Furniture and gift shops ask us for a large open-faced wall clock with ornamental gears that really turn.
It is a decorative piece for living rooms; the hands tell the time and the gears are there to be watched.

1. Volume is 20,000 a year. Factory cost is to be no more than 18 euros, with tooling spread over three years.
2. Outside diameter is to be between 540 and 680 mm. Nothing may stand more than 85 mm off the wall.
3. Weight with cells is to be no more than 3.2 kg.
4. The dial has Roman numerals at least 80 mm tall, with the wall showing between them. There is no glass.
5. At least four gears turn continuously, each at 3 to 10 rpm on fresh cells. The clock must keep time when the gears are stopped or their cells are flat.
6. It runs on AA cells only, with no mains lead. Lifting the clock off the wall to change them is acceptable.
7. People will touch the gears. No gear may push with more than 2 N at its teeth, and stopping one or turning it backward by hand must do no damage.
8. It must use the quartz movement that we already buy: case 55.6 mm square and 15.9 mm deep, M8 x 0.75 bush with 25 mm of thread, and a spindle 36 mm long from the case front. The hour seat is 5 mm round. The minute seat is 3.7 mm with flats 2.8 mm apart, ending in an M2.5 stud. It takes one AA cell.
9. The hands must pass each other and the gears with at least 1.5 mm to spare.
10. It hangs on one 4 mm wall screw and must not rock. The hanging point must hold 100 N.
11. Rooms range from 5 to 35 °C and from 30 to 70% relative humidity.

# The design

**How large, and out of what**

The numerals and the weight settle the diameter. The gear cluster needs the middle of the dial out to about 150 mm radius, so I start the numerals at 160. With a 35 mm rim, a 540 mm clock has a bore of 235 mm radius, and 80 mm numerals would end at 240. That is too small. At 605 mm the bore is 267.5, and the numerals run from 160 to 253, so they are 93 mm tall.

The frame takes about 3.12 dm³ of MDF, roughly 2.34 kg at 750 kg/m³, and the rest adds 0.43 kg. At 680 mm the board would grow by (680/605)² = 1.26 and the clock would weigh about 3.4 kg, which is over the limit. I stay at 605.

Moulding the numeral ring would take a tool more than half a metre across. At 20,000 a year and 18 euros I prefer routed MDF, which needs no such tool. The numerals and their two bands are one 9 mm board, with 1.6 mm radii where the cutter turns.

The rim has to be deep, to make room for the works in front of the wall, but one deep ring wastes board. A 22 mm hoop cut whole takes a 605 mm square, 8.1 dm³. Six segments take 2.7 dm³, even as plain rectangles of 303 x 68 mm. So the rim is a 9 mm face ring with six 22 mm segments glued behind it, 31 mm deep in all. The slug from the face ring gives the 320 mm centre disc.

The segments stand 3 mm outside the face ring's bore, which leaves a rebate for the numeral ring. The ring laps the face by only 2.7 mm, so six glue blocks in the corner behind it add glue area.

**Two clocks' worth of drive**

Gearing the ornaments to the hands fails at once: the minute shaft turns once an hour, and the gears need at least 3 rpm. The gears must also be able to stop without stopping the time. They get their own motor and two AA cells, and the movement keeps its single cell.

A common toy motor draws tens of milliamps unloaded and would empty the cells in days. I choose a 300-size motor with precious-metal brushes and a fine winding. For this class I estimate 250 ohm, 38 mN m/A and 0.135 mN m of drag. At 4 mA it turns at (3 − 0.004 x 250)/0.038 = 53 rad/s, about 500 rpm. Three spur stages of 11:55 make 125:1, so the output turns at 4 rpm.

A worm would save two stages, but it locks when someone turns a wheel backward. Spur gears let the motor be driven back. At stall the motor has 12 mA x 38 − 0.135 = 0.32 N mm to spare. Through 125:1 that is 40 N mm, or about 1 N at a wheel's 37.5 mm pitch radius before gear losses. The motor's own push needs no clutch.

Inside the drive, nylon middle gears run between an acetal pinion and an acetal output gear, because unlike plastics wear better together. Only the middle mesh is nylon on nylon, and there the faster gear turns at 100 rpm. Nylon swells in damp rooms. By an estimated 0.7%, a 16.9 mm tip radius grows 0.12 mm. I deepen the roots that meet the nylon wheels to 1.45 modules and thin the nylon wheels' teeth by 0.22 mm.

**Getting 25 mm of thread through the stack**

The bush must pass through the gear base, the sun wheel with the crown wheel on its hub, a washer and a nut. The nut ends 32.1 mm in front of the disc. With the movement behind the 9 mm disc and its 1 mm rubber washer, I would need 42 mm of thread. So the movement goes through a square opening in the disc and seats under the floor of the gear base. The bush then reaches 33.5 mm, 1.4 mm past the nut.

A brass sleeve takes the nut's clamp and leaves the sun wheel 0.4 mm of end play. The drive turns a top wheel, which turns the sun wheel. The sun wheel turns a third equal wheel on the right and, through an idler, a small one. The top and right wheels each stand 75 mm from the sun wheel. These are module 1.5 with 0.45 mm of backlash, to allow for paint and shrinkage. One mould serves both outer wheels.

All but the sun wheel and the crown wheel are pressed on stepped steel axles that turn in the base. The top axle's hexagon head sits in the drive's socket, so the closed drive comes off by two screws.

The spindle fixes the hands' levels. They are 0.5 mm aluminium, creased for stiffness. The minute hand reaches 225 mm and the hour hand 174.

**Behind the disc**

The wall is 28 mm behind the disc's face. The drive is 21 mm deep, so on the back of the disc it would reach 30. I let both boxes 4.5 mm into the disc, and the drive clears the wall by 2.5 mm.

A steel keyhole hanger and two rubber pads, all 15 mm high, give three points of rest. At 100 N and a 14.5 mm lever, with 11 mm from the screws to the foot's edge, each hanger screw is pulled with 100 x 14.5/11/2 = 66 N. It has 15 mm in the board.

**Making and buying**

The gears, the base and the boxes are injection moulded. The base and the boxes have drafted, even walls, and the boxes need no side cores. The visible gears and base are sprayed gold. The hands, hanger and contacts are stamped, the axles cold headed, and the sleeve and hand nut turned. I buy the movement with its nut, the motor, cells, gear pins, screws, pads, washer and M3 insert.

**Order of assembly**

1. Glue the segments and numeral ring to the face ring. Add blocks, hanger and pads.
2. Push the axles through the base from behind and press on the wheels.
3. Solder the leads to the motor and terminals. Build and close the drive. Fit the contacts in the battery box.
4. Screw the base, drive and battery box to the disc.
5. Put in the movement from behind, then sleeve, sun wheel, crown wheel, washer and nut from the front.
6. Screw the disc to the numeral ring. Fit the hands, hand nut, cells and door.

**Check against the brief**

1. Cost: not costed. Parts, labour and the tooling, spread over 60,000 clocks, must be priced against the 18 euros before release. The segments, the disc from the slug, the shared wheel mould and the missing side cores serve it.
2. Size: met, 605 mm across and 28 + 47.5 = 75.5 mm from wall to hand nut.
3. Weight: met, 2.8 kg calculated.
4. Numerals: met, all twelve at 93 mm, with the wall in sight between them and no glass. A fixed gear ornament over the II would leave less than 20 mm of its strokes in sight, so the ring carries none and both strokes run from band to band.
5. Gears: six turn. Four run at 4 rpm, the small wheel at 5.6 and the idler at 8.3. The speeds are to be tested, as they rest on the motor estimate. Separate timekeeping is met.
6. Cells: met, three AA.
7. Touch: about 1 N, to be tested with the motor. The spur train can be turned back, but a hand can load the drive's 0.6 module teeth harder than the motor does. That load has to be worked out; if the teeth can't bear it, the drive needs a slipping clutch.
8. Movement: met, with 1.4 mm of thread to spare.
9. Hands: met over the crown wheel, with more than 5 mm. Between the hands it is 2.25 mm as drawn at the worst crossing, against 1.5, but 0.26° of tilt uses up the difference. The spindle's play and the hands' flatness must be added up; if they take more, the minute hand's eye must be narrower.
10. Hanging: to be tested. Only the pull on the screws is worked out, so I will proof-load samples to 125 N. Three points of rest prevent rocking.
11. Climate: to be tested, with drives conditioned in damp air.

Some weak spots stay open. The gear cells last only about a month (2,800 mAh/4 mA = 700 h), and there is no switch. I have to ask the buyer whether monthly changes will do or a switch must be added. The brushes run all the time and will wear out before the rest; an endurance run must say when. The hands need an estimated 2.85 N mm, which the movement's supplier must confirm. The hour hand grips its tube over only 1.7 mm, so I will try that fit on first samples.

design.py (build123d, millimetres) builds the pieces and their assembly, and ends with product, the parts list, where each made piece names the folder of its shop programs. Its other words: bodies: what moves as one, the first standing still; joins: how the copies of a body hold; joints: a tree, each at 0 in the pose drawn; flexible: thin and springy; couples: gears, screws, belts and cables; cables: drawn only; order: each copy with the way it comes from, and how far; show: about six seconds of the product at work; stands: false if it is held, hung or bolted down; mounted: what a wall, door or bench holds; carries: the load of its use; yearly: how many are made in a year; spec: the ratings, loads, sizes and flows of such a product; tolerances: datums, sizes and fits that matter, by piece. Part 1 of 2:

FILE: design.py
"""Skeleton wall clock: a quartz movement turns the hands, a small motor the ornamental gears."""
from math import acos, cos, degrees, pi, radians, sin, tan

from build123d import *


def polar(r, angle, about=(0, 0)):
    return about[0] + r * cos(radians(angle)), about[1] + r * sin(radians(angle))


# Frame
RIM_R, RIM_BORE_R, RECESS = 302.5, 267.5, 9
SEGMENT_T, SEGMENT_COUNT, REBATE_R = 22, 6, 270.5  # a hoop of segments, laminated behind the face ring, makes the depth and the rebate
RIM_DEPTH = RECESS + SEGMENT_T
BOARD, WOOD_FIT = 9, 0.3
CORNER_R = 1.6  # the cutter rounds the inside corners of the numerals
NUMERAL_R, BAND_R, WELL_R = 253, 160, 148
STROKES = {  # hour: (offset at the inner band, offset at the outer band, width) of each stroke
    1: [(0, 0, 12)],
    2: [(-10, -10, 11), (10, 10, 11)],
    3: [(-16, -16, 10), (0, 0, 10), (16, 16, 10)],
    4: [(-10, -10, 11), (11.5, -1, 6), (12.5, 21.5, 7.5)],
    5: [(1.5, -14, 12), (3.5, 19, 6)],
    6: [(-8, -30, 10), (-7.5, 8, 10), (15, 25.5, 10)],
    7: [(-12, -23, 8), (-12, -0.5, 5.5), (8.5, 8.5, 9), (21.5, 21.5, 9)],
    8: [(-19, -29, 6.5), (-18.5, -8, 5.5), (2, 2, 8), (15.5, 15.5, 8), (29, 29, 8)],
    9: [(-15, -15, 10), (15, -1, 10.5), (-2, 20, 6)],
    10: [(12, -12, 14), (-12.5, 16.5, 7)],
    11: [(0, -20, 12), (-19, 2, 6), (13, 13, 10)],
    12: [(-6.5, -26.5, 11), (-25, -4.5, 5.5), (6, 6, 9), (20.5, 20.5, 9)],
}
BLOCK = (28, 9, 12)  # one on each segment
DISC_SCREWS = [polar((BAND_R + WELL_R) / 2, a) for a in (0, 90, 180, 270)]
SEAT_DEPTH, SEAT_FIT, POCKET_R, DISC_HOLE_D = 4.5, 0.5, 3.2, 14  # both boxes are let into the disc
POCKET_DEPTH = SEAT_DEPTH + SEAT_FIT
PILOT_D, PILOT_DEPTH, CLEAR_D, SINK_D, HEAD_SUNK = 2, 7.5, 3.2, 6.5, 1.5  # 2.9 mm screws in MDF
HANGER_R, HANGER_T, HANGER_H, HANGER_W, HANGER_TOP, HANGER_FOOT = 286, 1, 15, 22, 22, 12
HANGER_PITCH, HANGER_HOLE_D, HANGER_PILOT_D = 36, 3.8, 2.5
KEY_D, KEY_W, KEY_L = 9, 4.5, 7  # keyhole for a 4 mm wall screw
WALL_PAD_D, WALL_PADS = 20, [polar(HANGER_R, a) for a in (210, 330)]  # behind IV and VIII, as high as the hanger

# Ornamental train; heights count forward from the face of the disc
MODULE, BACKLASH, END_GAP, DRAFT, FINE_DRAFT = 1.5, 0.45, 0.2, 1, 0.5
WHEEL_Z, SMALL_Z, IDLER_Z = 50, 36, 24
TOP_WAY, RIGHT_WAY, LEFT_WAY = 90, -20, 206.5
TOP_AT, RIGHT_AT = polar(MODULE * WHEEL_Z, TOP_WAY), polar(MODULE * WHEEL_Z, RIGHT_WAY)
IDLER_AT = polar(MODULE * (WHEEL_Z + IDLER_Z) / 2, LEFT_WAY)
SMALL_AT = polar(MODULE * (IDLER_Z + SMALL_Z) / 2, LEFT_WAY, IDLER_AT)
AXLES_AT = [TOP_AT, RIGHT_AT, IDLER_AT, SMALL_AT]
WHEEL_LEVEL, WHEEL_T, WEB_T, HUB_D, HUB_H, HOLE_COUNT, BLEND = 15, 3, 2.4, 9.5, 5.5, 6, 0.5
WHEEL_WEB = dict(web_r=33, hole_r=21.5, hole_d=18)
SMALL_WEB = dict(web_r=24, hole_r=14.5, hole_d=9.5)
IDLER_WEB = dict(web_r=14.5, hole_r=10, hole_d=5.5)
CROWN_LEVEL, CROWN_T, CROWN_WEB_T, CROWN_WEB_R, CROWN_HOLE_R, CROWN_HOLE_D = 25, 4, 2.5, 52, 34.5, 28.5
CROWN_COGS = dict(root=55, tip=60.5, foot=8.5, land=6, count=24, first=0)
SUN_HUB_D, SPIGOT_D, SPIGOT_FLATS, SPIGOT_H = 17, 15.5, 14, 2.8
BEARING_D, SUN_BORE_D, BUSH_HOLE_D, RUN_FIT = 6, 11, 8.2, 0.2
JOURNAL_D, AXLE_D, AXLE_TIP = BEARING_D - RUN_FIT, 4.8, 23.5  # each wheel is pressed home on the step, which sets its end play
KNURL_FIT = 0.02  # on the plain shank; the knurl stands 0.15 over it
AXLE_FOOT, AXLE_HEAD_D, AXLE_HEAD_AF, AXLE_HEAD_H, AXLE_LEAD = 4.5, 9, 8, 3.5, 1  # hexagon heads behind the base
TIP_R, EDGE, SLEEVE_EDGE = 1.8, 0.5, 0.3
SLEEVE_D, SLEEVE_FOOT, SLEEVE_TOP = SUN_BORE_D - RUN_FIT, 11.5, CROWN_LEVEL + SPIGOT_H + END_GAP

# Gear base
BASE_H, FLOOR_H, BASE_WALL, FLOOR_T = 13.5, 11.5, 1.8, 2
LEFT_AT = polar(65, LEFT_WAY)
LOBES = [  # centre, radius of the sunk floor, teeth
    (TOP_AT, 40.5, dict(root=44.5, tip=49.5, foot=7.5, land=3.5, count=23, first=-39, shown=17)),
    (RIGHT_AT, 54.5, dict(root=59.5, tip=67, foot=10, land=6, count=25, first=223, shown=18)),
    (LEFT_AT, 67, dict(root=71, tip=77.5, foot=9.5, land=6.5, count=30, first=89, shown=21)),
]
BRIDGE = [TOP_AT, (-40, 49), (-47, 46), LEFT_AT, (4, -65), (24, -65), RIGHT_AT, (48, 27), (36, 45)]
SUNK_MIDDLE = [TOP_AT, (-34, 38), LEFT_AT, (4, -56), (11, -61), (13, -67), (18, -66), (25, -59), RIGHT_AT, (46, 31), (42, 40), (30, 40)]
TOP_WINDOWS = dict(r=36, count=5, first=60, spoke=8, blend=8)
RIGHT_WINDOWS = dict(r=48, count=4, first=54, spoke=9, blend=30)
LEFT_WINDOW_R = 60.5
LEFT_WINDOWS = [  # about the lobe's centre: from the rim, round the inner corners, to the rim
    [(-60, 24), (-20, 22), (-27, 41), (-38, 54)],
    [(-24, 61), (-14, 37), (16, 34), (32, 57)],
    [(30, -60), (19, -35), (1, -41), (-12, -64)],
    [(63, -16), (38, -17), (26, -33), (43, -52)],
]
LEFT_WINDOW_BLEND = 9
BASE_SCREWS = [(-100, -15), (-70, -70), (85, -36)]
BOSS_D, BOSS_PILOT_D, BEARING_BOSS_D, CENTRE_BOSS_D, FEED_AT, FEED_D = 6.2, 2.2, 9.6, 14.5, (0, -32), 3

# Hands; their edges are runs of (distance from the pivot, half width)
HAND_T, HOUR_LEVEL, MINUTE_LEVEL, MINUTE_WAY, HOUR_WAY = 0.5, 36.2, 41.5, 9.2, 38.5
CREASE, HUB_FALL, FORM_W, FORM_L, EYE_CORNER = 12, 20, 40, 240, 0.4  # slope of the flanks, and from the flat hub down to them
MINUTE_HAND = dict(hub=12.5, eye=(166, 22, 11.5), runs=[
    [(-78, 0.8), (-66, 2.5), (-53, 5)],
    [(-53, 5), (-32, 3.6), (-10, 7.2), (0, 8), (10, 7.5), (42, 5.3), (78, 6.5), (132, 3.8), (150, 6), (166, 12)],
    [(166, 12), (185, 5), (205, 1.8), (224, 1.2)]])
HOUR_HAND = dict(hub=10, eye=(129, 24, 14), runs=[
    [(0, 5), (22, 4.2), (55, 5.6), (102, 3.8), (118, 6.5), (129, 12)],
    [(129, 12), (145, 5), (160, 1.8), (173, 1.1)]])
NUT_D, NUT_H, NUT_DOME, NUT_THREAD, NUT_PITCH, NUT_TAP, NUT_DRILL = 6.5, 6, 3, 2.5, 0.45, 3.8, 4.6

# Quartz movement: 55.6 mm case, M8 x 0.75 bush 25 long, spindle 36 over all, standard hand seats 5 and 3.7 x 2.8.
# It reaches through the disc and seats under the floor of the gear base
MOVEMENT_W, MOVEMENT_DEPTH, MOVEMENT_CORNER, SETTER_AT, SETTER_D = 55.6, 15.9, 4, (19, -2), 13
BAY_Y, BAY_DEPTH, BAY_MOUTH, BAY_D, BAY_L = -19, 7.3, 13.6, 14.8, 52.4
LEAF_T, LEAF_W, LEAF_L, LEAF_SQUEEZE = 0.25, 5, 6, 0.3
BUSH_D, BUSH_PITCH, BUSH_L, BUSH_NUT_AF, BUSH_NUT_H, PAD_D, PAD_T, WASHER_T = 8, 0.75, 25, 11, 2.5, 24, 1, 1.6
HOUR_TUBE_D, HOUR_SEAT_D, HOUR_SEAT_L = 5.6, 5, 2.5
MINUTE_SHAFT_D, MINUTE_SEAT_D, MINUTE_FLATS, STUD_L, KEY_FIT = 3.9, 3.7, 2.8, 3, 0.1
COLLAR_H, COLLAR_BORE = 1.2, HOUR_SEAT_D - 0.04  # drawn from the hour hand's sheet; pushed home with 45 N, it holds 20 N mm against 1.6 of unbalance
COLLAR_BAND = (-0.02, 0.015)  # limits of its bore, sized by the punch, so that every collar grips its tube
SEAT = BOARD - SEAT_DEPTH
MOVEMENT_LEVEL = FLOOR_H - FLOOR_T - PAD_T
BUSH_TOP = MOVEMENT_LEVEL + BUSH_L
CELL_D, CELL_L = 14.3, 50.3  # IEC R6 (AA); the bays take 14.5 x 50.5

# Gear drive as seen from behind; depths count back from the outside of the case's floor
WALL, RIB, CASE_H, BOX_PILOT_D = 1.5, 1.2, 19.5, 2.2
FLOAT_D = 3.6  # screw holes wide enough for the top axle to place the case, and the pins the cover
# A 300-size motor with precious-metal brushes and a fine winding (250 ohm, 38 mN m/A) turns slowly at 3 V.
# Its 4 mA cover 0.135 mN m of its own drag and the wheels' 1.5 N mm: about a month on a pair of alkaline cells.
# A finger on a wheel stalls it with under 1 N, and the spur train can be turned backward without harm.
MOTOR_RPM, MOTOR_D, MOTOR_L, MOTOR_NOSE, MOTOR_SHAFT_D, MOTOR_SHAFT_L = 500, 24.4, 12.3, (6.2, 1.5), 2, 5
LUG, LUG_WAY, LUG_Y, LUG_Z, LUG_GAP = (6, 1.5, 0.4), 60, 2, 2, 7.5
MOTOR_FACE, MOTOR_GRIP, NEST_GRIP_H, NEST_H, LEAD_IN, STOP_D, STOP_R = WALL + MOTOR_L, 0.08, 2.8, 6, 4, 3, 9.5
FINE, FINE_BACKLASH, SHIFT, PINION_Z, GEAR_Z = 0.6, 0.15, 0.35, 11, 55  # three stages, 125:1, 4 rpm at the top wheel
NYLON_BACKLASH, NYLON_DEDENDUM = 0.22, 1.45  # the nylon middle gears swell in room air: thinner teeth, and deeper roots where their wheels mesh
CENTRES, SECOND_WAY, FIRST_WAY, MOTOR_WAY = FINE * (PINION_Z + GEAR_Z) / 2, 215, -33, -12
SECOND_AT = polar(CENTRES, SECOND_WAY, TOP_AT)
FIRST_AT = polar(CENTRES, FIRST_WAY, SECOND_AT)
MOTOR_AT = polar(CENTRES, MOTOR_WAY, FIRST_AT)
PINS_AT, GEARS_FROM = [FIRST_AT, SECOND_AT], [9.3, 3.7]
PINION_L, GEAR_T, MOTOR_PINION_L, PRESS_FIT = 6.5, 2, 2.8, 0.05
PINION_BAND = (-0.04, 0.025)  # limits of the motor pinion's bore, so that every pinion grips the shaft
PIN_D, PIN_L, PIN_FOOT, PIN_FIT, PIN_ROOM, PIN_BOSS_D = 2, 18, 1.5, 0.03, 0.5, 4.5  # ISO 2338 pins, shut in by blind holes at both ends
# The output gear's hexagon socket slips over the head of the top axle, so the closed drive goes on and comes off by two screws
OUTPUT_FROM, OUTPUT_T, SOCKET_D, SOCKET_AF, SOCKET_END = 5, 2.5, 12.5, AXLE_HEAD_AF + 0.3, -SEAT - AXLE_FOOT + EDGE
ARBOR_D, ARBOR_TO, PIVOT_D, PIVOT_L, PIVOT_BOSS_D = 3.9, 16, 2.4, 2.8, 5.6
CASE_AT, CASE_SIZE, CASE_CORNER, EAR_W, EAR_OUT, LIP_H = (0, 64), (74, 64), 4, 10, 7, 1.5
COVER_SCREWS, COVER_WELL_D, COVER_WELL_DEPTH = [(28, 87), (-28, 41)], 6.5, 2.6
CASE_SCREWS = [(CASE_AT[0] + side * (CASE_SIZE[0] / 2 + EAR_OUT), CASE_AT[1] + side * 16) for side in (-1, 1)]
LEAD_D, NOTCH_W, NOTCH_DEPTH, NOTCH_TAPER = 1.4, 1.5, 5, 2.5  # each lead is wedged in a slot, which takes a pull off its solder
CASE_NOTCHES = [(CASE_AT[0] + CASE_SIZE[0] / 2, y) for y in (66, 70)]

# Battery box for two AA cells, about its own middle
BATTERY_AT, BATTERY_SIZE, BOX_H, BATTERY_CORNER, FLANGE_SIZE = (0, 121), (63, 34), 16.5, 2, (88, 45)
FINGER_W, FINGER_DEPTH, FINGER_TAPER = 20, 8, 10  # a notch in each long wall bares the cell beside it
FLANGE_SCREWS = [(i * 39, j * 17.5) for i in (-1, 1) for j in (-1, 1)]
CELL_Y, CELL_Z = 8, WALL + CELL_D / 2
CONTACT_X = BATTERY_SIZE[0] / 2 - WALL - (BOX_H - WALL) * tan(radians(FINE_DRAFT))
CONTACT_T, CONTACT_W, CONTACT_H, CONTACT_CORNER, SLOT_W, SLOT_LAP = 0.8, 14, 14.8, 1, 1, 2.5
DIMPLE_D, DIMPLE_H, SOLDER_D, SOLDER_Y = 2.4, 1, 1.5, 5.2
SPRING_D, SPRING_WIRE, SPRING_FREE = 5.5, 0.5, 11
SPRING_L = 2 * (CONTACT_X - CONTACT_T) - DIMPLE_H - CELL_L
DOOR_SCREW, TONGUE_W, TONGUE_L, KEEPER_ROOM, KEEPER_DRAFT = (37.5, 0), 10, 3.5, (5, 12.5), 3.5
INSERT_D, INSERT_L, INSERT_BOSS_D, INSERT_PILOT_D = 4, 5, 8.4, 3.8  # M3 heat-set insert, as the door is opened often

DISC_PILOTS = CASE_SCREWS + [(BATTERY_AT[0] + x, BATTERY_AT[1] + y) for x, y in FLANGE_SCREWS]
DISC_HOLES = [TOP_AT, FEED_AT]  # for the output gear's socket, and for the base's gate stub and a finger beside the movement's cell
DISC_SINKS = [(-x, y) for x, y in BASE_SCREWS]
DISC_POCKETS = [((0, 0), (MOVEMENT_W, MOVEMENT_W), BOARD), (CASE_AT, CASE_SIZE, POCKET_DEPTH), (BATTERY_AT, BATTERY_SIZE, POCKET_DEPTH)]

FACE_Y = RECESS + BOARD
FRONT = Plane((0, FACE_Y, RIM_R), x_dir=(1, 0, 0), z_dir=(0, -1, 0)).location
BACK = Plane((0, FACE_Y, RIM_R), x_dir=(-1, 0, 0), z_dir=(0, 1, 0)).location
ON_FLOOR = (Align.CENTER, Align.CENTER, Align.MIN)


def cogs(root, tip, foot, land, count, first, shown=None, inset=0):
    """Ornamental straight-sided teeth, reaching a little into their ring; with inset, the hollows behind them."""
    lean = (foot - land) / 2 / (tip - root)
    half = lambda r: land / 2 + lean * (tip - r) - inset
    inner, outer = root - 2.4, tip - inset
    with BuildSketch() as tooth:
        Polygon((inner, -half(inner)), (outer, -half(outer)), (outer, half(outer)), (inner, half(inner)), align=None)
    with BuildSketch() as teeth:
        with Locations([Rot(Z=first + 360 * k / count) for k in range(shown or count)]):
            add(tooth.sketch)
    return teeth.sketch


def involute(module, count, thinning=0, shift=0, dedendum=1.25):
    """Gear outline, 20 degrees, with a tooth on +x."""
    pitch, pressure = module * count / 2, radians(20)
    base, root, tip = pitch * cos(pressure), pitch - (dedendum - shift) * module, pitch + (1 + shift) * module
    roll = lambda r: tan(acos(min(base / r, 1))) - acos(min(base / r, 1))
    thick = module * (pi / 2 + 2 * shift * tan(pressure)) - thinning
    flank = [(r, degrees(thick / 2 / pitch + roll(pitch) - roll(r))) for r in (root, pitch + shift * module, tip)]
    with BuildSketch() as outline:
        with BuildLine():
            for k in range(count):
                rise, fall, then = ([polar(r, 360 * n / count + side * a) for r, a in flank] for n, side in ((k, -1), (k, 1), (k + 1, -1)))
                ThreePointArc(*rise)
                RadiusArc(rise[2], fall[2], -tip)
                ThreePointArc(*fall)
                RadiusArc(fall[0], then[0], -root)
        make_face()
    return outline.sketch


def sectors(r, count, first, spoke, blend=0):
    """The openings of a spoked wheel."""
    with BuildSketch() as openings:
        Circle(r)
        with PolarLocations(r / 2, count, first):
            Rectangle(r + 2, spoke, mode=Mode.SUBTRACT)
        if blend:
            fillet(openings.vertices().sort_by_distance((0, 0, 0))[:count], blend)
    return openings.sketch


def double_d(d, flats):
    with BuildSketch() as section:
        Circle(d / 2)
        Rectangle(d, flats, mode=Mode.INTERSECT)
    return section.sketch


def posts(places, d, root, tip):
    """Drafted bosses, d across at their root."""
    slim = d / 2 - abs(tip - root) * tan(radians(DRAFT))
    radii = (d / 2, slim) if tip > root else (slim, d / 2)
    return [Pos(*place, min(root, tip)) * Solid.make_cone(*radii, abs(tip - root)) for place in places]


def bores(places, d, tip, root, draft=FINE_DRAFT):
    """Holes as drafted core pins leave them, d across at the pin's tip."""
    wide = d / 2 + abs(tip - root) * tan(radians(draft))
    radii = (wide, d / 2) if tip > root else (d / 2, wide)
    return [Pos(*place, min(root, tip)) * Solid.make_cone(*radii, abs(tip - root)) for place in places]


def hanging(faces, top, bottom, taper=DRAFT):
    """Drafted prisms that narrow from top down to bottom."""
    with BuildPart() as prisms:
        with BuildSketch():
            add(faces)
        extrude(amount=top - bottom, taper=taper)
        mirror(about=Plane.XY.offset(top / 2), mode=Mode.REPLACE)
    return prisms.part


def make_rim():
    """The face ring; face on z = 0, back toward +z."""
    with BuildPart() as rim:
        Cylinder(RIM_R, RECESS, align=ON_FLOOR)
        Hole(RIM_BORE_R)
    return rim.part


def make_rim_segment():
    """Glued face on z = 0. Each has the hanger's pilot holes, so that any may lie at XII, either way up."""
    with BuildPart() as segment:
        with BuildSketch():
            Circle(RIM_R)
            Circle(REBATE_R, mode=Mode.SUBTRACT)
            apex = (0, WOOD_FIT)
            Polygon(apex, *[polar(2 * RIM_R, 90 + side * 180 / SEGMENT_COUNT, apex) for side in (-1, 1)], align=None, mode=Mode.INTERSECT)
        extrude(amount=SEGMENT_T)
        with Locations((0, HANGER_R, SEGMENT_T)), GridLocations(HANGER_PITCH, 0, 2, 1):
            Hole(HANGER_PILOT_D / 2)
    return segment.part


def ring_openings():
    """All that is routed out of the numeral ring."""
    with BuildSketch() as openings:
        Circle(NUMERAL_R)
        Circle(BAND_R, mode=Mode.SUBTRACT)
        Circle(WELL_R)
        for hour, strokes in STROKES.items():
            for inner, outer, width in strokes:
                lean = (outer - inner) / (NUMERAL_R - BAND_R)
                ends = [(inner + lean * (r - BAND_R), r) for r in (WELL_R + 4, NUMERAL_R + 4)]
                with Locations(Rot(Z=-30 * hour)):
                    Polygon(*[(u + side * width / 2, r) for side in (1, -1) for u, r in ends[::side]], align=None, mode=Mode.SUBTRACT)
    return openings.faces()


def make_numeral_ring():
    """Back on z = 0, face toward +z."""
    with BuildPart() as ring:
        with BuildSketch():
            Circle(REBATE_R - WOOD_FIT)
            for opening in ring_openings():
                add(Face(opening.outer_wire().offset_2d(-CORNER_R).offset_2d(CORNER_R)), mode=Mode.SUBTRACT)
        extrude(amount=BOARD)
        with Locations(DISC_SCREWS):
            Cylinder(PILOT_D / 2, PILOT_DEPTH, align=ON_FLOOR, mode=Mode.SUBTRACT)
    return ring.part


def make_glue_block():
    with BuildPart() as block:
        Box(*BLOCK)
    return block.part


def make_centre_disc():
    """Face on z = 0, back toward +z."""
    with BuildPart() as disc:
        Cylinder(BAND_R, BOARD, align=ON_FLOOR)
        for place, (w, h), depth in DISC_POCKETS:
            with BuildSketch(Plane.XY.offset(BOARD)), Locations(place):
                RectangleRounded(w + 2 * SEAT_FIT, h + 2 * SEAT_FIT, POCKET_R)
            extrude(amount=-depth, mode=Mode.SUBTRACT)
        with Locations((0, 0, BOARD)):
            with Locations(DISC_HOLES):
                Hole(DISC_HOLE_D / 2)
            with Locations(DISC_SCREWS):
                Hole(CLEAR_D / 2)
            with Locations(DISC_SINKS):
                CounterBoreHole(CLEAR_D / 2, SINK_D / 2, HEAD_SUNK)
            with Locations(DISC_PILOTS):
                Hole(PILOT_D / 2, PILOT_DEPTH)
    return disc.part

def make_hanger():
    """A hat section with a keyhole; feet on z = 0."""
    top, end = HANGER_TOP / 2, HANGER_TOP / 2 + HANGER_FOOT
    with BuildPart() as hanger:
        with BuildSketch(Plane.XZ):
            with BuildLine():
                leg, low, high = top - HANGER_T / 2, HANGER_T / 2, HANGER_H - HANGER_T / 2
                FilletPolyline((-end, low), (-leg, low), (-leg, high), (leg, high), (leg, low), (end, low), radius=1.5 * HANGER_T)
            trace(line_width=HANGER_T)
        extrude(amount=HANGER_W / 2, both=True)
        with BuildSketch():
            with GridLocations(HANGER_PITCH, 0, 2, 1):
                Circle(HANGER_HOLE_D / 2)
            with Locations((0, -KEY_L / 3)):
                Circle(KEY_D / 2)
            SlotCenterPoint((0, KEY_L / 6), (0, KEY_L * 2 / 3), KEY_W)
        extrude(amount=HANGER_H, mode=Mode.SUBTRACT)
    return hanger.part


def base_windows():
    with BuildSketch() as left:
        for corners in LEFT_WINDOWS:
            with BuildLine():
                FilletPolyline(*corners, radius=LEFT_WINDOW_BLEND)
                Polyline(corners[-1], (Vector(corners[0]) + corners[-1]) * 0.8, corners[0])
            make_face()
        Circle(LEFT_WINDOW_R, mode=Mode.INTERSECT)
    with BuildSketch() as windows:
        for place, shape in ((TOP_AT, sectors(**TOP_WINDOWS)), (RIGHT_AT, sectors(**RIGHT_WINDOWS)), (LEFT_AT, left.sketch)):
            with Locations(place):
                add(shape)
        room = MOVEMENT_W + 2 * (SEAT_FIT + BASE_WALL)  # the movement lies under the sun wheel
        RectangleRounded(room, room, MOVEMENT_CORNER + BASE_WALL, mode=Mode.SUBTRACT)
    return windows.faces()


def base_bores():
    return bores([(0, 0)], BUSH_HOLE_D, SLEEVE_FOOT, 0) + bores(AXLES_AT, BEARING_D, WHEEL_LEVEL - END_GAP, AXLE_FOOT + END_GAP)

def make_gear_base():
    """Three toothed lobes in one shell, open toward the disc on z = 0."""
    windows, roof, collar = base_windows(), FLOOR_H - FLOOR_T, WHEEL_LEVEL - END_GAP
    with BuildSketch() as plate:
        Polygon(*BRIDGE, align=None)
        for centre, _, teeth in LOBES:
            with Locations(centre):
                Circle(teeth["root"])
    with BuildPart() as base:
        with BuildSketch():
            add(plate.sketch)
            for centre, _, teeth in LOBES:
                with Locations(centre):
                    add(cogs(**teeth))
        extrude(amount=BASE_H, taper=DRAFT)
        with BuildSketch(Plane.XY.offset(FLOOR_H)):
            Polygon(*SUNK_MIDDLE, align=None)
            for centre, sunk_r, _ in LOBES:
                with Locations(centre):
                    Circle(sunk_r)
        extrude(amount=BASE_H - FLOOR_H, mode=Mode.SUBTRACT)
        with BuildPart(mode=Mode.SUBTRACT):  # hollow from behind, with a wall round each window
            with BuildSketch():
                add(plate.sketch)
                offset(amount=-BASE_WALL, kind=Kind.INTERSECTION)
            extrude(amount=roof, taper=DRAFT)
            with BuildSketch():
                for centre, _, teeth in LOBES:
                    with Locations(centre):
                        add(cogs(**teeth, inset=BASE_WALL))
            extrude(amount=BASE_H - FLOOR_T, taper=DRAFT)
            add(hanging([Face(window.outer_wire().offset_2d(BASE_WALL)) for window in windows], FLOOR_H, 0), mode=Mode.SUBTRACT)
        add(hanging(windows, FLOOR_H, 0), mode=Mode.SUBTRACT)
        add([
            *posts([(0, 0)], CENTRE_BOSS_D, FLOOR_H, collar),
            *posts(AXLES_AT, BEARING_BOSS_D, FLOOR_H, collar), *posts(AXLES_AT, BEARING_BOSS_D, roof, AXLE_FOOT + END_GAP),
            *posts(BASE_SCREWS, BOSS_D, roof, 0), *posts([FEED_AT], FEED_D, roof, 0)])
        add(base_bores() + bores(BASE_SCREWS, BOSS_PILOT_D, roof, 0), mode=Mode.SUBTRACT)
        with Locations((0, 0, collar)):
            Hole(SUN_BORE_D / 2, collar - SLEEVE_FOOT)
    return base.part


def sunk_web(r, level):
    with BuildPart() as dish:
        with Locations((0, 0, level)):
            Cylinder(r, CROWN_T, align=ON_FLOOR)
        fillet(dish.edges().sort_by(Axis.Z)[0], BLEND)
    return dish.part


def wheel_blank(count, hub_d, hub_h, web_r, hole_r, hole_d):
    """A gear of the ornamental train, with its hub, sunk web and six holes; back on z = 0."""
    with BuildPart() as blank:
        with BuildSketch():
            add(involute(MODULE, count, BACKLASH / 2))
            with PolarLocations(hole_r, HOLE_COUNT):
                Circle(hole_d / 2, mode=Mode.SUBTRACT)
        extrude(amount=WHEEL_T)
        add(sunk_web(web_r, WEB_T), mode=Mode.SUBTRACT)
        add(posts([(0, 0)], hub_d, WEB_T, hub_h))
        fillet(blank.edges().filter_by_position(Axis.Z, WEB_T, WEB_T).filter_by(lambda e: abs(e.radius - hub_d / 2) < 0.01), BLEND)
    return blank.part


def axle_wheel(count, web):
    with BuildPart() as wheel:
        add(wheel_blank(count, HUB_D, HUB_H, **web))
        Hole((AXLE_D - KNURL_FIT) / 2)
    return wheel.part


def make_outer_wheel():
    return axle_wheel(WHEEL_Z, WHEEL_WEB)


def make_small_wheel():
    return axle_wheel(SMALL_Z, SMALL_WEB)


def make_idler():
    return axle_wheel(IDLER_Z, IDLER_WEB)


def make_sun_wheel():
    """Runs on the sleeve; two flats on its hub drive the crown wheel."""
    shoulder = CROWN_LEVEL - WHEEL_LEVEL
    with BuildPart() as sun:
        add(wheel_blank(WHEEL_Z, SUN_HUB_D, shoulder, **WHEEL_WEB))
        with BuildSketch(Plane.XY.offset(shoulder)):
            add(double_d(SPIGOT_D, SPIGOT_FLATS))
        extrude(amount=SPIGOT_H)
        chamfer(sun.edges().group_by(Axis.Z)[-1], SLEEVE_EDGE)
        add(bores([(0, 0)], SUN_BORE_D, 0, shoulder + SPIGOT_H), mode=Mode.SUBTRACT)
    return sun.part


def make_crown_wheel():
    with BuildPart() as crown:
        with BuildSketch():
            Circle(CROWN_COGS["root"])
            add(cogs(**CROWN_COGS))
        extrude(amount=CROWN_T, taper=DRAFT)
        add(sunk_web(CROWN_WEB_R, CROWN_WEB_T), mode=Mode.SUBTRACT)
        with BuildSketch():
            add(double_d(SPIGOT_D + RUN_FIT, SPIGOT_FLATS + RUN_FIT))
            with PolarLocations(CROWN_HOLE_R, HOLE_COUNT):
                Circle(CROWN_HOLE_D / 2)
        extrude(amount=CROWN_T, mode=Mode.SUBTRACT)
    return crown.part


def axle_profile():
    """The axle without the flats of its head, whose under side is z = 0."""
    # The knurl where the wheel sits is rolled, but drawn plain
    with BuildPart() as pin:
        Cylinder(AXLE_D / 2, AXLE_TIP - AXLE_FOOT, align=ON_FLOOR)
        fillet(pin.edges().sort_by(Axis.Z)[-1], TIP_R)
        Cylinder(JOURNAL_D / 2, WHEEL_LEVEL - AXLE_FOOT, align=ON_FLOOR)
        with Locations((0, 0, -AXLE_HEAD_H)):
            Cylinder(AXLE_HEAD_D / 2, AXLE_HEAD_H, align=ON_FLOOR)
        chamfer(pin.edges().sort_by(Axis.Z)[0], AXLE_LEAD)
    return pin.part


def make_axle():
    with BuildPart() as axle:
        add(axle_profile())
        with BuildSketch():
            RegularPolygon(AXLE_HEAD_AF / 2, 6, major_radius=False)
        extrude(amount=AXLE_TIP, both=True, mode=Mode.INTERSECT)
    return axle.part


def make_sleeve():
    with BuildPart() as sleeve:
        Cylinder(SLEEVE_D / 2, SLEEVE_TOP - SLEEVE_FOOT, align=ON_FLOOR)
        chamfer(sleeve.edges().filter_by(GeomType.CIRCLE), SLEEVE_EDGE)
        Hole(BUSH_HOLE_D / 2)
    return sleeve.part


def hand_outline(hub, eye, runs):
    with BuildSketch() as outline:
        with BuildLine():
            for run in runs:
                Spline(*run)
            (start, tail), (end, tip) = runs[0][0], runs[-1][-1]
            mirror(about=Plane.XZ)
            ThreePointArc((end, tip), (end + tip, 0), (end, -tip))
            ThreePointArc((start, tail), (start - tail, 0), (start, -tail))
        make_face()
        Circle(hub)
    return outline.sketch


def hand_eye(at, length, width):
    return [(at - length / 2, 0), (at, -width / 2), (at + length / 2, 0), (at, width / 2)]


def crease_form(hub, top):
    """All that lies under a hand's face: a ridge along x, and a flat hub at z = top."""
    with BuildPart() as form:
        with BuildSketch(Plane.YZ):
            with BuildLine():
                fall = top - FORM_W * tan(radians(CREASE))
                Polyline((-FORM_W, fall), (0, top), (FORM_W, fall), (FORM_W, -FORM_W), (-FORM_W, -FORM_W), close=True)
            make_face()
        extrude(amount=FORM_L, both=True)
        with Locations((0, 0, top)):
            Cone(hub + FORM_W, hub + HAND_T, (FORM_W - HAND_T) * tan(radians(HUB_FALL)), align=(Align.CENTER, Align.CENTER, Align.MAX))
    return form.part


def hand(shape):
    """Creased sheet, face of the hub on z = 0."""
    with BuildPart() as blade:
        with BuildSketch():
            add(hand_outline(**shape))
            Polygon(*hand_eye(*shape["eye"]), align=None, mode=Mode.SUBTRACT)
            fillet(vertices(Select.LAST), EYE_CORNER)
        extrude(amount=FORM_W / 4, both=True)
        add(crease_form(shape["hub"], 0), mode=Mode.INTERSECT)
        add(crease_form(shape["hub"], -HAND_T), mode=Mode.SUBTRACT)
    return blade.part


def make_minute_hand():
    with BuildPart() as minute:
        add(hand(MINUTE_HAND))
        with BuildSketch():
            add(double_d(MINUTE_SEAT_D + KEY_FIT, MINUTE_FLATS + KEY_FIT))
        extrude(amount=-HAND_T, mode=Mode.SUBTRACT)
    return minute.part


def make_hour_hand():
    with BuildPart() as hour:
        add(hand(HOUR_HAND))
        with Locations((0, 0, -HAND_T - COLLAR_H)):
            Cylinder((COLLAR_BORE + HAND_T) / 2, COLLAR_H, align=ON_FLOOR)
        Hole(COLLAR_BORE / 2)
    return hour.part


def make_hand_nut():
    with BuildPart() as nut:
        Cylinder(NUT_D / 2, NUT_H, align=ON_FLOOR)
        fillet(nut.edges().sort_by(Axis.Z)[-1], NUT_DOME)
        Cylinder(NUT_THREAD / 2, NUT_TAP, align=ON_FLOOR, mode=Mode.SUBTRACT)
        Cylinder((NUT_THREAD - NUT_PITCH) / 2, NUT_DRILL, align=ON_FLOOR, mode=Mode.SUBTRACT)
    return nut.part


def make_rubber_washer():
    with BuildPart() as washer:
        Cylinder(PAD_D / 2, PAD_T, align=ON_FLOOR)
        Hole(BUSH_D / 2)
    return washer.part


def make_movement():
    """Bought. Front of the case on z = 0, with bush, cell bay and setting wheel."""
    with BuildPart() as case:
        with BuildSketch():
            RectangleRounded(MOVEMENT_W, MOVEMENT_W, MOVEMENT_CORNER)
        extrude(amount=-MOVEMENT_DEPTH)
        Cylinder(BUSH_D / 2, BUSH_L, align=ON_FLOOR)
        Cylinder((HOUR_TUBE_D + RUN_FIT) / 2, BUSH_L, align=ON_FLOOR, mode=Mode.SUBTRACT)
        with Locations((0, BAY_Y, -MOVEMENT_DEPTH)):
            Box(BAY_L, BAY_MOUTH, BAY_DEPTH, align=ON_FLOOR, mode=Mode.SUBTRACT)
        with Locations((0, BAY_Y, BAY_DEPTH - MOVEMENT_DEPTH)):
            Cylinder(BAY_D / 2, BAY_L, rotation=(0, 90, 0), mode=Mode.SUBTRACT)
        with Locations((*SETTER_AT, -MOVEMENT_DEPTH - 1)):
            Cylinder(SETTER_D / 2, 1, align=ON_FLOOR)
    return case.part


def make_movement_spring():
    """The movement's minus contact: a bow leaf on the bay's end wall, z = 0."""
    with BuildPart() as leaf:
        with BuildSketch(Plane.XZ):
            with BuildLine():
                ThreePointArc((-LEAF_L, LEAF_T / 2), (0, BAY_L - CELL_L + LEAF_SQUEEZE - LEAF_T / 2), (LEAF_L, LEAF_T / 2))
            trace(line_width=LEAF_T)
        extrude(amount=LEAF_W / 2, both=True)
    return leaf.part


def make_hour_tube():
    shoulder = HOUR_LEVEL - HAND_T - COLLAR_H - MOVEMENT_LEVEL
    with BuildPart() as tube:
        Cylinder(HOUR_SEAT_D / 2, shoulder + HOUR_SEAT_L, align=ON_FLOOR)
        chamfer(tube.edges().sort_by(Axis.Z)[-1], END_GAP)
        Cylinder(HOUR_TUBE_D / 2, shoulder, align=ON_FLOOR)
        Hole((MINUTE_SHAFT_D + KEY_FIT) / 2)
    return tube.part


def make_minute_shaft():
    shoulder = MINUTE_LEVEL - HAND_T - MOVEMENT_LEVEL
    with BuildPart() as shaft:
        Cylinder(MINUTE_SHAFT_D / 2, shoulder, align=ON_FLOOR)
        with BuildSketch(Plane.XY.offset(shoulder)):
            add(double_d(MINUTE_SEAT_D, MINUTE_FLATS))
        extrude(amount=HAND_T - KEY_FIT)
        with Locations((0, 0, shoulder)):
            Cylinder(NUT_THREAD / 2, HAND_T + STUD_L, align=ON_FLOOR)
    return shaft.part


def make_motor():
    """Bought. Front face on z = 0; two solder lugs stand out of its end bell toward +x."""
    with BuildPart() as motor:
        with Locations((0, 0, -MOTOR_L)):
            Cylinder(MOTOR_D / 2, MOTOR_L, align=ON_FLOOR)
        chamfer(motor.edges().filter_by(GeomType.CIRCLE), EDGE)
        Cylinder(MOTOR_NOSE[0] / 2, MOTOR_NOSE[1], align=ON_FLOOR)
        with Locations((MOTOR_D / 2, 0, LUG_Z - MOTOR_L)), GridLocations(0, 2 * LUG_Y, 1, 2):
            Box(*LUG)
        with Locations((0, 0, WALL - MOTOR_L)):
            Cylinder((MOTOR_SHAFT_D + PRESS_FIT) / 2, 2 * MOTOR_L, align=ON_FLOOR, mode=Mode.SUBTRACT)
    return motor.part


def make_motor_shaft():
    with BuildPart() as shaft:
        with Locations((0, 0, WALL - MOTOR_L)):
            Cylinder(MOTOR_SHAFT_D / 2, MOTOR_L - WALL + MOTOR_SHAFT_L, align=ON_FLOOR)
        chamfer(shaft.edges().sort_by(Axis.Z)[-1], END_GAP)
    return shaft.part


def make_motor_pinion():
    with BuildPart() as pinion:
        with BuildSketch():
            add(involute(FINE, PINION_Z, shift=SHIFT, dedendum=NYLON_DEDENDUM))
        extrude(amount=MOTOR_PINION_L)
        Hole((MOTOR_SHAFT_D - PRESS_FIT) / 2)
    return pinion.part


def make_middle_gear():
    """A pinion, its end on z = 0, and a wheel in one piece; it runs on a steel pin."""
    with BuildPart() as gear:
        with BuildSketch():
            add(involute(FINE, PINION_Z, shift=SHIFT, dedendum=NYLON_DEDENDUM))
        extrude(amount=PINION_L)
        with BuildSketch(Plane.XY.offset(PINION_L)):
            add(involute(FINE, GEAR_Z, NYLON_BACKLASH, -SHIFT, NYLON_DEDENDUM))
        extrude(amount=GEAR_T)
        Hole((PIN_D + KEY_FIT) / 2)
    return gear.part


def make_output_gear():
    """Its socket runs in the floor of the case, its pivot in the cover."""
    with BuildPart() as gear:
        with BuildSketch(Plane.XY.offset(OUTPUT_FROM)):
            add(involute(FINE, GEAR_Z, FINE_BACKLASH, -SHIFT))
        extrude(amount=OUTPUT_T)
        with BuildSketch(Plane.XY.offset(OUTPUT_FROM)):
            Circle(SOCKET_D / 2)
        extrude(amount=SOCKET_END - OUTPUT_FROM, taper=FINE_DRAFT)
        with BuildSketch(Plane.XY.offset(SOCKET_END)):
            RegularPolygon(SOCKET_AF / 2, 6, major_radius=False)
        extrude(amount=OUTPUT_FROM - SOCKET_END, taper=FINE_DRAFT, mode=Mode.SUBTRACT)
        add(posts([(0, 0)], ARBOR_D, OUTPUT_FROM + OUTPUT_T, ARBOR_TO))
        with Locations((0, 0, ARBOR_TO)):
            Cylinder(PIVOT_D / 2, PIVOT_L, align=ON_FLOOR)
        chamfer(gear.edges().sort_by(Axis.Z)[-1], SLEEVE_EDGE)
    return gear.part


def pad(place, w, h):
    return Pos(*place) * Face.make_rect(w, h)


def tray(size, corner, height):
    """An open box that sits in a pocket of the disc; floor on z = 0, parting level with the disc's back."""
    with BuildSketch() as outer:
        RectangleRounded(*size, corner)
    with BuildPart() as box:
        with BuildSketch(Plane.XY.offset(SEAT_DEPTH)):
            add(outer.sketch)
        extrude(amount=height - SEAT_DEPTH, taper=FINE_DRAFT)
        add(hanging(outer.sketch, SEAT_DEPTH, 0))
    return box.part


def tray_room(size, corner, height):
    with BuildSketch() as inner:
        RectangleRounded(size[0] - 2 * WALL, size[1] - 2 * WALL, corner - WALL)
    return hanging(inner.sketch, height, WALL, FINE_DRAFT)


def lead_slots(places, height):
    return hanging([pad(place, 2 * WALL + 1, NOTCH_W) for place in places], height, height - NOTCH_DEPTH, NOTCH_TAPER)


def motor_nest():
    """A split ring whose straight foot grips the motor; the gap passes the lugs."""
    with BuildPart() as nest:
        add(posts([(0, 0)], MOTOR_D + 2 * WALL, WALL, WALL + NEST_H))
        add(bores([(0, 0)], MOTOR_D - MOTOR_GRIP, WALL + NEST_GRIP_H, WALL + NEST_H, LEAD_IN), mode=Mode.SUBTRACT)
        Hole((MOTOR_D - MOTOR_GRIP) / 2)
        add(hanging([pad((MOTOR_D / 2, 0), LUG_GAP, LUG_GAP)], WALL + NEST_H, WALL), mode=Mode.SUBTRACT)
    return nest.part


def output_bearing():
    return bores([TOP_AT], SOCKET_D + KEY_FIT, 0, OUTPUT_FROM - END_GAP)

def make_drive_case():
    screw_seat = CASE_H - COVER_WELL_DEPTH
    with BuildPart() as case:
        with BuildSketch(Plane.XY.offset(SEAT_DEPTH)):
            with Locations(CASE_SCREWS):
                SlotCenterToCenter(2 * EAR_OUT, EAR_W)
            with Locations(CASE_AT):
                Rectangle(CASE_SIZE[0] + 2 * EAR_OUT + EAR_W, CASE_SIZE[1], mode=Mode.INTERSECT)
            fillet([v for end in (0, -1) for v in vertices().group_by(Axis.X)[end]], EAR_W / 3)
            with Locations(CASE_SCREWS):
                Circle(FLOAT_D / 2, mode=Mode.SUBTRACT)
        extrude(amount=WALL)
        with Locations(CASE_AT):
            add(tray(CASE_SIZE, CASE_CORNER, CASE_H))
            add(tray_room(CASE_SIZE, CASE_CORNER, CASE_H), mode=Mode.SUBTRACT)
        fillet(case.edges().filter_by_position(Axis.Z, WALL, WALL), BLEND)
        add(lead_slots(CASE_NOTCHES, CASE_H), mode=Mode.SUBTRACT)
        with Locations(MOTOR_AT):
            add(motor_nest(), rotation=(0, 0, LUG_WAY))
        for place, start in zip(PINS_AT, GEARS_FROM):
            add(posts([place], PIN_BOSS_D, WALL, start - END_GAP))
        add(posts([TOP_AT], SOCKET_D + 2 * WALL, WALL, OUTPUT_FROM - END_GAP) + posts(COVER_SCREWS, BOSS_D, WALL, screw_seat))
        add(output_bearing() + bores(COVER_SCREWS, BOX_PILOT_D, WALL, screw_seat), mode=Mode.SUBTRACT)
        with Locations((0, 0, CASE_H)), Locations(PINS_AT):
            Hole((PIN_D - PIN_FIT) / 2, CASE_H - PIN_FOOT)
    return case.part


def cover_wells():
    """They sink the screws' heads below the cover's face."""
    top = CASE_H + WALL
    return bores(COVER_SCREWS, COVER_WELL_D, top - COVER_WELL_DEPTH, top) + bores(COVER_SCREWS, FLOAT_D, CASE_H - COVER_WELL_DEPTH, top - COVER_WELL_DEPTH)


def make_drive_cover():
    """Bosses hold the pins' ends and the pivot and set the gears' end play; two posts keep the motor in its nest."""
    with BuildPart() as cover:
        with BuildSketch(Plane.XY.offset(CASE_H)), Locations(CASE_AT):
            RectangleRounded(*CASE_SIZE, CASE_CORNER)
        extrude(amount=WALL)
        with BuildSketch(Plane.XY.offset(CASE_H)), Locations(CASE_AT):
            for inset, mode in ((WALL + RUN_FIT, Mode.ADD), (WALL + RUN_FIT + RIB, Mode.SUBTRACT)):
                RectangleRounded(CASE_SIZE[0] - 2 * inset, CASE_SIZE[1] - 2 * inset, CASE_CORNER - inset, mode=mode)
        extrude(amount=-LIP_H)
        for place, start in zip(PINS_AT, GEARS_FROM):
            end = start + PINION_L + GEAR_T + END_GAP
            add(posts([place], PIN_BOSS_D, CASE_H, end))
            add(bores([place], PIN_D + KEY_FIT, PIN_FOOT + PIN_L + PIN_ROOM, end), mode=Mode.SUBTRACT)
        add([
            *posts([TOP_AT], PIVOT_BOSS_D, CASE_H, ARBOR_TO + END_GAP), *posts(COVER_SCREWS, COVER_WELL_D + 2 * WALL, CASE_H, CASE_H - COVER_WELL_DEPTH),
            *posts([polar(STOP_R, MOTOR_WAY + side * 90, MOTOR_AT) for side in (-1, 1)], STOP_D, CASE_H, MOTOR_FACE + END_GAP)])
        add(bores([TOP_AT], PIVOT_D + KEY_FIT, CASE_H, ARBOR_TO + END_GAP) + cover_wells(), mode=Mode.SUBTRACT)
    return cover.part

def keeper(wall):
    """The tower that takes the door's tongue, or with no wall the room in it, open through the flange."""
    length, width = KEEPER_ROOM
    with BuildPart() as tower:
        with BuildSketch(Plane.XY.offset(SEAT_DEPTH)):
            add(pad((-(BATTERY_SIZE[0] + length) / 2, 0), length + 2 * wall, width + 2 * wall))
        extrude(amount=BOX_H + WALL + END_GAP + wall - SEAT_DEPTH, taper=KEEPER_DRAFT)
    return tower.part


def make_battery_box():
    end, side, rib_x = BATTERY_SIZE[0] / 2, BATTERY_SIZE[1] / 2 - WALL, CONTACT_X - SLOT_W - RIB / 2
    with BuildPart() as box:
        with BuildSketch(Plane.XY.offset(SEAT_DEPTH)):
            RectangleRounded(*FLANGE_SIZE, CASE_CORNER)
            with Locations(FLANGE_SCREWS):
                Circle(FLOAT_D / 2, mode=Mode.SUBTRACT)
        extrude(amount=WALL)
        add([tray(BATTERY_SIZE, BATTERY_CORNER, BOX_H), keeper(RIB), *posts([DOOR_SCREW], INSERT_BOSS_D, SEAT_DEPTH + WALL, BOX_H)])
        add([tray_room(BATTERY_SIZE, BATTERY_CORNER, BOX_H), keeper(0), *bores([DOOR_SCREW], INSERT_PILOT_D, SEAT_DEPTH + WALL, BOX_H)], mode=Mode.SUBTRACT)
        with Locations((0, 0, BOX_H)):
            Box(2 * (end + 1), FLANGE_SIZE[1], BOX_H, align=ON_FLOOR, mode=Mode.SUBTRACT)
        with BuildSketch(Plane.XY.offset(WALL)):  # ribs that make the contacts' slots
            with GridLocations(2 * rib_x, 2 * side - SLOT_LAP + 1, 2, 2):
                Rectangle(RIB, SLOT_LAP + 1)
            add([pad((rib_x, 0), RIB, 2 * SLOT_LAP), pad((rib_x + RIB + 0.5, 0), 2 * RIB + 1, WALL)])
        extrude(amount=BOX_H - WALL, taper=FINE_DRAFT)
        with BuildSketch(Plane.XY.offset(WALL)):  # between the cells
            Rectangle(CELL_L - 10, RIB)
        extrude(amount=CELL_D / 2, taper=FINE_DRAFT)
        add(lead_slots([(end, -CELL_Y), (end, CELL_Y)], BOX_H), mode=Mode.SUBTRACT)
        add(hanging([pad((0, y), FINGER_W, FINGER_DEPTH) for y in (-side, side)], BOX_H, BOX_H - FINGER_DEPTH, FINGER_TAPER), mode=Mode.SUBTRACT)
    return box.part


def make_battery_door():
    with BuildPart() as door:
        with BuildSketch():
            RectangleRounded(*BATTERY_SIZE, BATTERY_CORNER)
            with Locations((-BATTERY_SIZE[0] / 2, 0)):
                RectangleRounded(2 * TONGUE_L, TONGUE_W, 1)
            SlotCenterPoint((BATTERY_SIZE[0] / 2, 0), DOOR_SCREW, EAR_W)
            with Locations(DOOR_SCREW):
                Circle(FLOAT_D / 2, mode=Mode.SUBTRACT)
        extrude(amount=WALL)
        with BuildSketch(Plane.XY.offset(WALL)):  # thumb grip
            with Locations((15, 0)), GridLocations(3.5, 0, 4, 1):
                SlotOverall(14, RIB, rotation=90)
        extrude(amount=EDGE)
    return door.part


def contact(width, dimples, holes):
    """A plate with an embossed dimple for each cell: it meets a plus pole or centres a spring."""
    with BuildPart() as plate:
        with BuildSketch():
            RectangleRounded(width, CONTACT_H, CONTACT_CORNER)
            for y in holes:
                with Locations((0, y)):
                    Circle(SOLDER_D / 2, mode=Mode.SUBTRACT)
        extrude(amount=CONTACT_T)
        for z, mode in ((CONTACT_T, Mode.ADD), (0, Mode.SUBTRACT)):
            with Locations([(x, 0, z) for x in dimples]):
                Cone(DIMPLE_D / 2 + DIMPLE_H, DIMPLE_D / 2, DIMPLE_H, align=ON_FLOOR, mode=mode)
    return plate.part


def make_terminal():
    return contact(CONTACT_W, [0], (-SOLDER_Y, SOLDER_Y))


def make_bridge_contact():
    return contact(CONTACT_W + 2 * CELL_Y, [-CELL_Y, CELL_Y], [0])  # its hole is the die's pilot


def make_cell_spring():
    with BuildPart() as spring:
        Cylinder(SPRING_D / 2, SPRING_L, align=ON_FLOOR)
        Hole(SPRING_D / 2 - SPRING_WIRE)
    return spring.part


def turned(*profile):
    """A round part from its (radius, z) corners."""
    with BuildPart() as part:
        with BuildSketch(Plane.XZ):
            Polygon(*profile, align=None)
        revolve(axis=Axis.Z)
    return part.part


def make_cell():
    r = CELL_D / 2
    return turned((0, 0), (r - 0.4, 0), (r, 0.5), (r, 48.6), (r - 0.4, 49.1), (2.55, 49.1), (2.55, CELL_L), (0, CELL_L))


def make_wall_pad():
    return turned((0, 0), (0, -HANGER_H), (0.42 * WALL_PAD_D, -HANGER_H), (WALL_PAD_D / 2, 0))


def make_pan_screw(d, length):
    head, high = 0.95 * d, 0.83 * d
    return turned((0, high), (0, -length), (0.1 * d, -length), (d / 2, 0.8 * d - length), (d / 2, 0), (head, 0), (head, 0.58 * high), (0.66 * head, high))


def make_pin():
    r = PIN_D / 2
    return turned((0, 0), (r - 0.2, 0), (r, 0.2), (r, PIN_L - 0.2), (r - 0.2, PIN_L), (0, PIN_L))


def make_door_screw():
    return turned((0, 2.4), (0, -6), (1.15, -6), (1.5, -5.65), (1.5, 0), (2.8, 0), (2.8, 1.1), (1.6, 2.4))


def annulus(bore, d, thickness):
    return turned((bore / 2, 0), (d / 2, 0), (d / 2, thickness), (bore / 2, thickness))


def make_washer():
    return annulus(8.4, 16, WASHER_T)


def make_insert():
    # Drawn at the size of its hole; its knurl is 4.6 across and melts into the boss
    return annulus(3, INSERT_D, -INSERT_L)


def make_bush_nut():
    with BuildPart() as nut:
        with BuildSketch():
            RegularPolygon(BUSH_NUT_AF / 2, 6, major_radius=False)
            Circle(BUSH_D / 2, mode=Mode.SUBTRACT)
        extrude(amount=BUSH_NUT_H)
    return nut.part


def meshed(turn, count, way, other, near=0):
    """The turn, close to near, at which a gear of other teeth meshes with one that stands at turn; it lies that way from it."""
    pitch = 360 / other
    exact = way + 180 + ((way - turn) * count / 360 - 0.5) * pitch
    return exact + pitch * round((near - exact) / pitch)


def front(level, place=(0, 0), turn=0):
    return FRONT * Pos(*place, level) * Rot(Z=turn)


def back(depth, place=(0, 0), turn=0):
    return BACK * Pos(*place, depth) * Rot(Z=turn)


def point(location):
    return list(location.position)


SUN_TURN = 27
IDLER_TURN = meshed(SUN_TURN, WHEEL_Z, LEFT_WAY, IDLER_Z, 10)
SECOND_TURN = meshed(0, GEAR_Z, SECOND_WAY, PINION_Z)
FIRST_TURN = meshed(SECOND_TURN, GEAR_Z, FIRST_WAY, PINION_Z)
MOTOR = back(SEAT + MOTOR_FACE, MOTOR_AT, LUG_WAY)
BAY = front(MOVEMENT_LEVEL - MOVEMENT_DEPTH + BAY_DEPTH, (-BAY_L / 2, BAY_Y)) * Rot(Y=90)
BATTERY = back(SEAT, BATTERY_AT)
HANGER = back(RIM_DEPTH - FACE_Y, (0, HANGER_R))


def in_box(end, y, z, inset=0):
    """A place at one end of the battery box, looking along the cells."""
    return BATTERY * Plane((end * (CONTACT_X - inset), y, z), x_dir=(0, 1, 0), z_dir=(-end, 0, 0)).location


if __name__ == "__main__":
    block, wheel, axle, pin, cell = make_glue_block(), make_outer_wheel(), make_axle(), make_pin(), make_cell()
    segment, gear, terminal, spring, wall_pad = make_rim_segment(), make_middle_gear(), make_terminal(), make_cell_spring(), make_wall_pad()
    disc_screw, box_screw, hanger_screw = make_pan_screw(2.9, 16), make_pan_screw(2.9, 8), make_pan_screw(3.5, 16)
    block_r, contact_z = (REBATE_R**2 - BLOCK[0] ** 2 / 4) ** 0.5 - BLOCK[1] / 2, WALL + CONTACT_H / 2
    assembly = Compound(children=[
        back(-FACE_Y) * make_rim(),  # Rim-1
        *[back(-BOARD, turn=360 * k / SEGMENT_COUNT) * segment for k in range(SEGMENT_COUNT)],  # Rim segment
        front(0) * make_numeral_ring(),  # Numeral ring-1
        *[back(BLOCK[2] / 2, turn=360 * k / SEGMENT_COUNT) * Pos(Y=block_r) * block for k in range(SEGMENT_COUNT)],  # Glue block
        *[front(FACE_Y - RIM_DEPTH, place) * wall_pad for place in WALL_PADS],  # Wall pad
        HANGER * make_hanger(),  # Hanger-1
        *[HANGER * Pos(side * HANGER_PITCH / 2, 0, HANGER_T) * hanger_screw for side in (-1, 1)],  # Hanger screw
        back(0) * make_centre_disc(),  # Centre disc-1
        *[back(BOARD, place) * disc_screw for place in DISC_SCREWS],  # Disc screw
        *[back(BOARD - HEAD_SUNK, place) * disc_screw for place in DISC_SINKS],  # Disc screw
        front(0) * make_gear_base(),  # Gear base-1
        *[front(AXLE_FOOT, place) * axle for place in AXLES_AT],  # Axle
        front(WHEEL_LEVEL, TOP_AT, meshed(SUN_TURN, WHEEL_Z, TOP_WAY, WHEEL_Z, 94.5)) * wheel,  # Outer wheel-1
        front(WHEEL_LEVEL, RIGHT_AT, meshed(SUN_TURN, WHEEL_Z, RIGHT_WAY, WHEEL_Z, 50)) * wheel,  # Outer wheel-2
        front(WHEEL_LEVEL, IDLER_AT, IDLER_TURN) * make_idler(),  # Idler-1
        front(WHEEL_LEVEL, SMALL_AT, meshed(IDLER_TURN, IDLER_Z, LEFT_WAY, SMALL_Z, 56)) * make_small_wheel(),  # Small wheel-1
        front(SLEEVE_FOOT) * make_sleeve(),  # Sleeve-1
        front(WHEEL_LEVEL, turn=SUN_TURN) * make_sun_wheel(),  # Sun wheel-1
        front(CROWN_LEVEL, turn=SUN_TURN) * make_crown_wheel(),  # Crown wheel-1
        front(MOVEMENT_LEVEL) * make_movement(),  # Movement-1
        BAY * make_movement_spring(),  # Movement spring-1
        front(MOVEMENT_LEVEL) * make_hour_tube(),  # Hour tube-1
        front(MOVEMENT_LEVEL, turn=MINUTE_WAY) * make_minute_shaft(),  # Minute shaft-1
        front(MOVEMENT_LEVEL) * make_rubber_washer(),  # Rubber washer-1
        front(SLEEVE_TOP) * make_washer(),  # Washer-1
        front(SLEEVE_TOP + WASHER_T) * make_bush_nut(),  # Bush nut-1
        front(HOUR_LEVEL, turn=HOUR_WAY) * make_hour_hand(),  # Hour hand-1
        front(MINUTE_LEVEL, turn=MINUTE_WAY) * make_minute_hand(),  # Minute hand-1
        front(MINUTE_LEVEL) * make_hand_nut(),  # Hand nut-1
        back(SEAT) * make_drive_case(),  # Drive case-1
        back(SEAT) * make_drive_cover(),  # Drive cover-1
        MOTOR * make_motor(),  # Motor-1
        MOTOR * make_motor_shaft(),  # Motor shaft-1
        back(SEAT + MOTOR_FACE + MOTOR_SHAFT_L - MOTOR_PINION_L, MOTOR_AT, meshed(FIRST_TURN, GEAR_Z, MOTOR_WAY, PINION_Z)) * make_motor_pinion(),  # Motor pinion-1
        *[back(SEAT + PIN_FOOT, place) * pin for place in PINS_AT],  # Gear pin
        *[back(SEAT + start, place, turn) * gear for start, place, turn in zip(GEARS_FROM, PINS_AT, (FIRST_TURN, SECOND_TURN))],  # Middle gear
        back(SEAT, TOP_AT) * make_output_gear(),  # Output gear-1
        BATTERY * make_battery_box(),  # Battery box-1
        BATTERY * Pos(Z=BOX_H) * make_battery_door(),  # Battery door-1
        *[in_box(1, y, contact_z) * terminal for y in (CELL_Y, -CELL_Y)],  # Terminal
        in_box(-1, 0, contact_z) * make_bridge_contact(),  # Bridge contact-1
        *[in_box(end, -end * CELL_Y, contact_z, CONTACT_T) * spring for end in (-1, 1)],  # Cell spring
        *[in_box(end, -end * CELL_Y, CELL_Z, CONTACT_T + SPRING_L) * cell for end in (-1, 1)],  # Cell
        BAY * Pos(Z=BAY_L - CELL_L) * cell,  # Cell-3
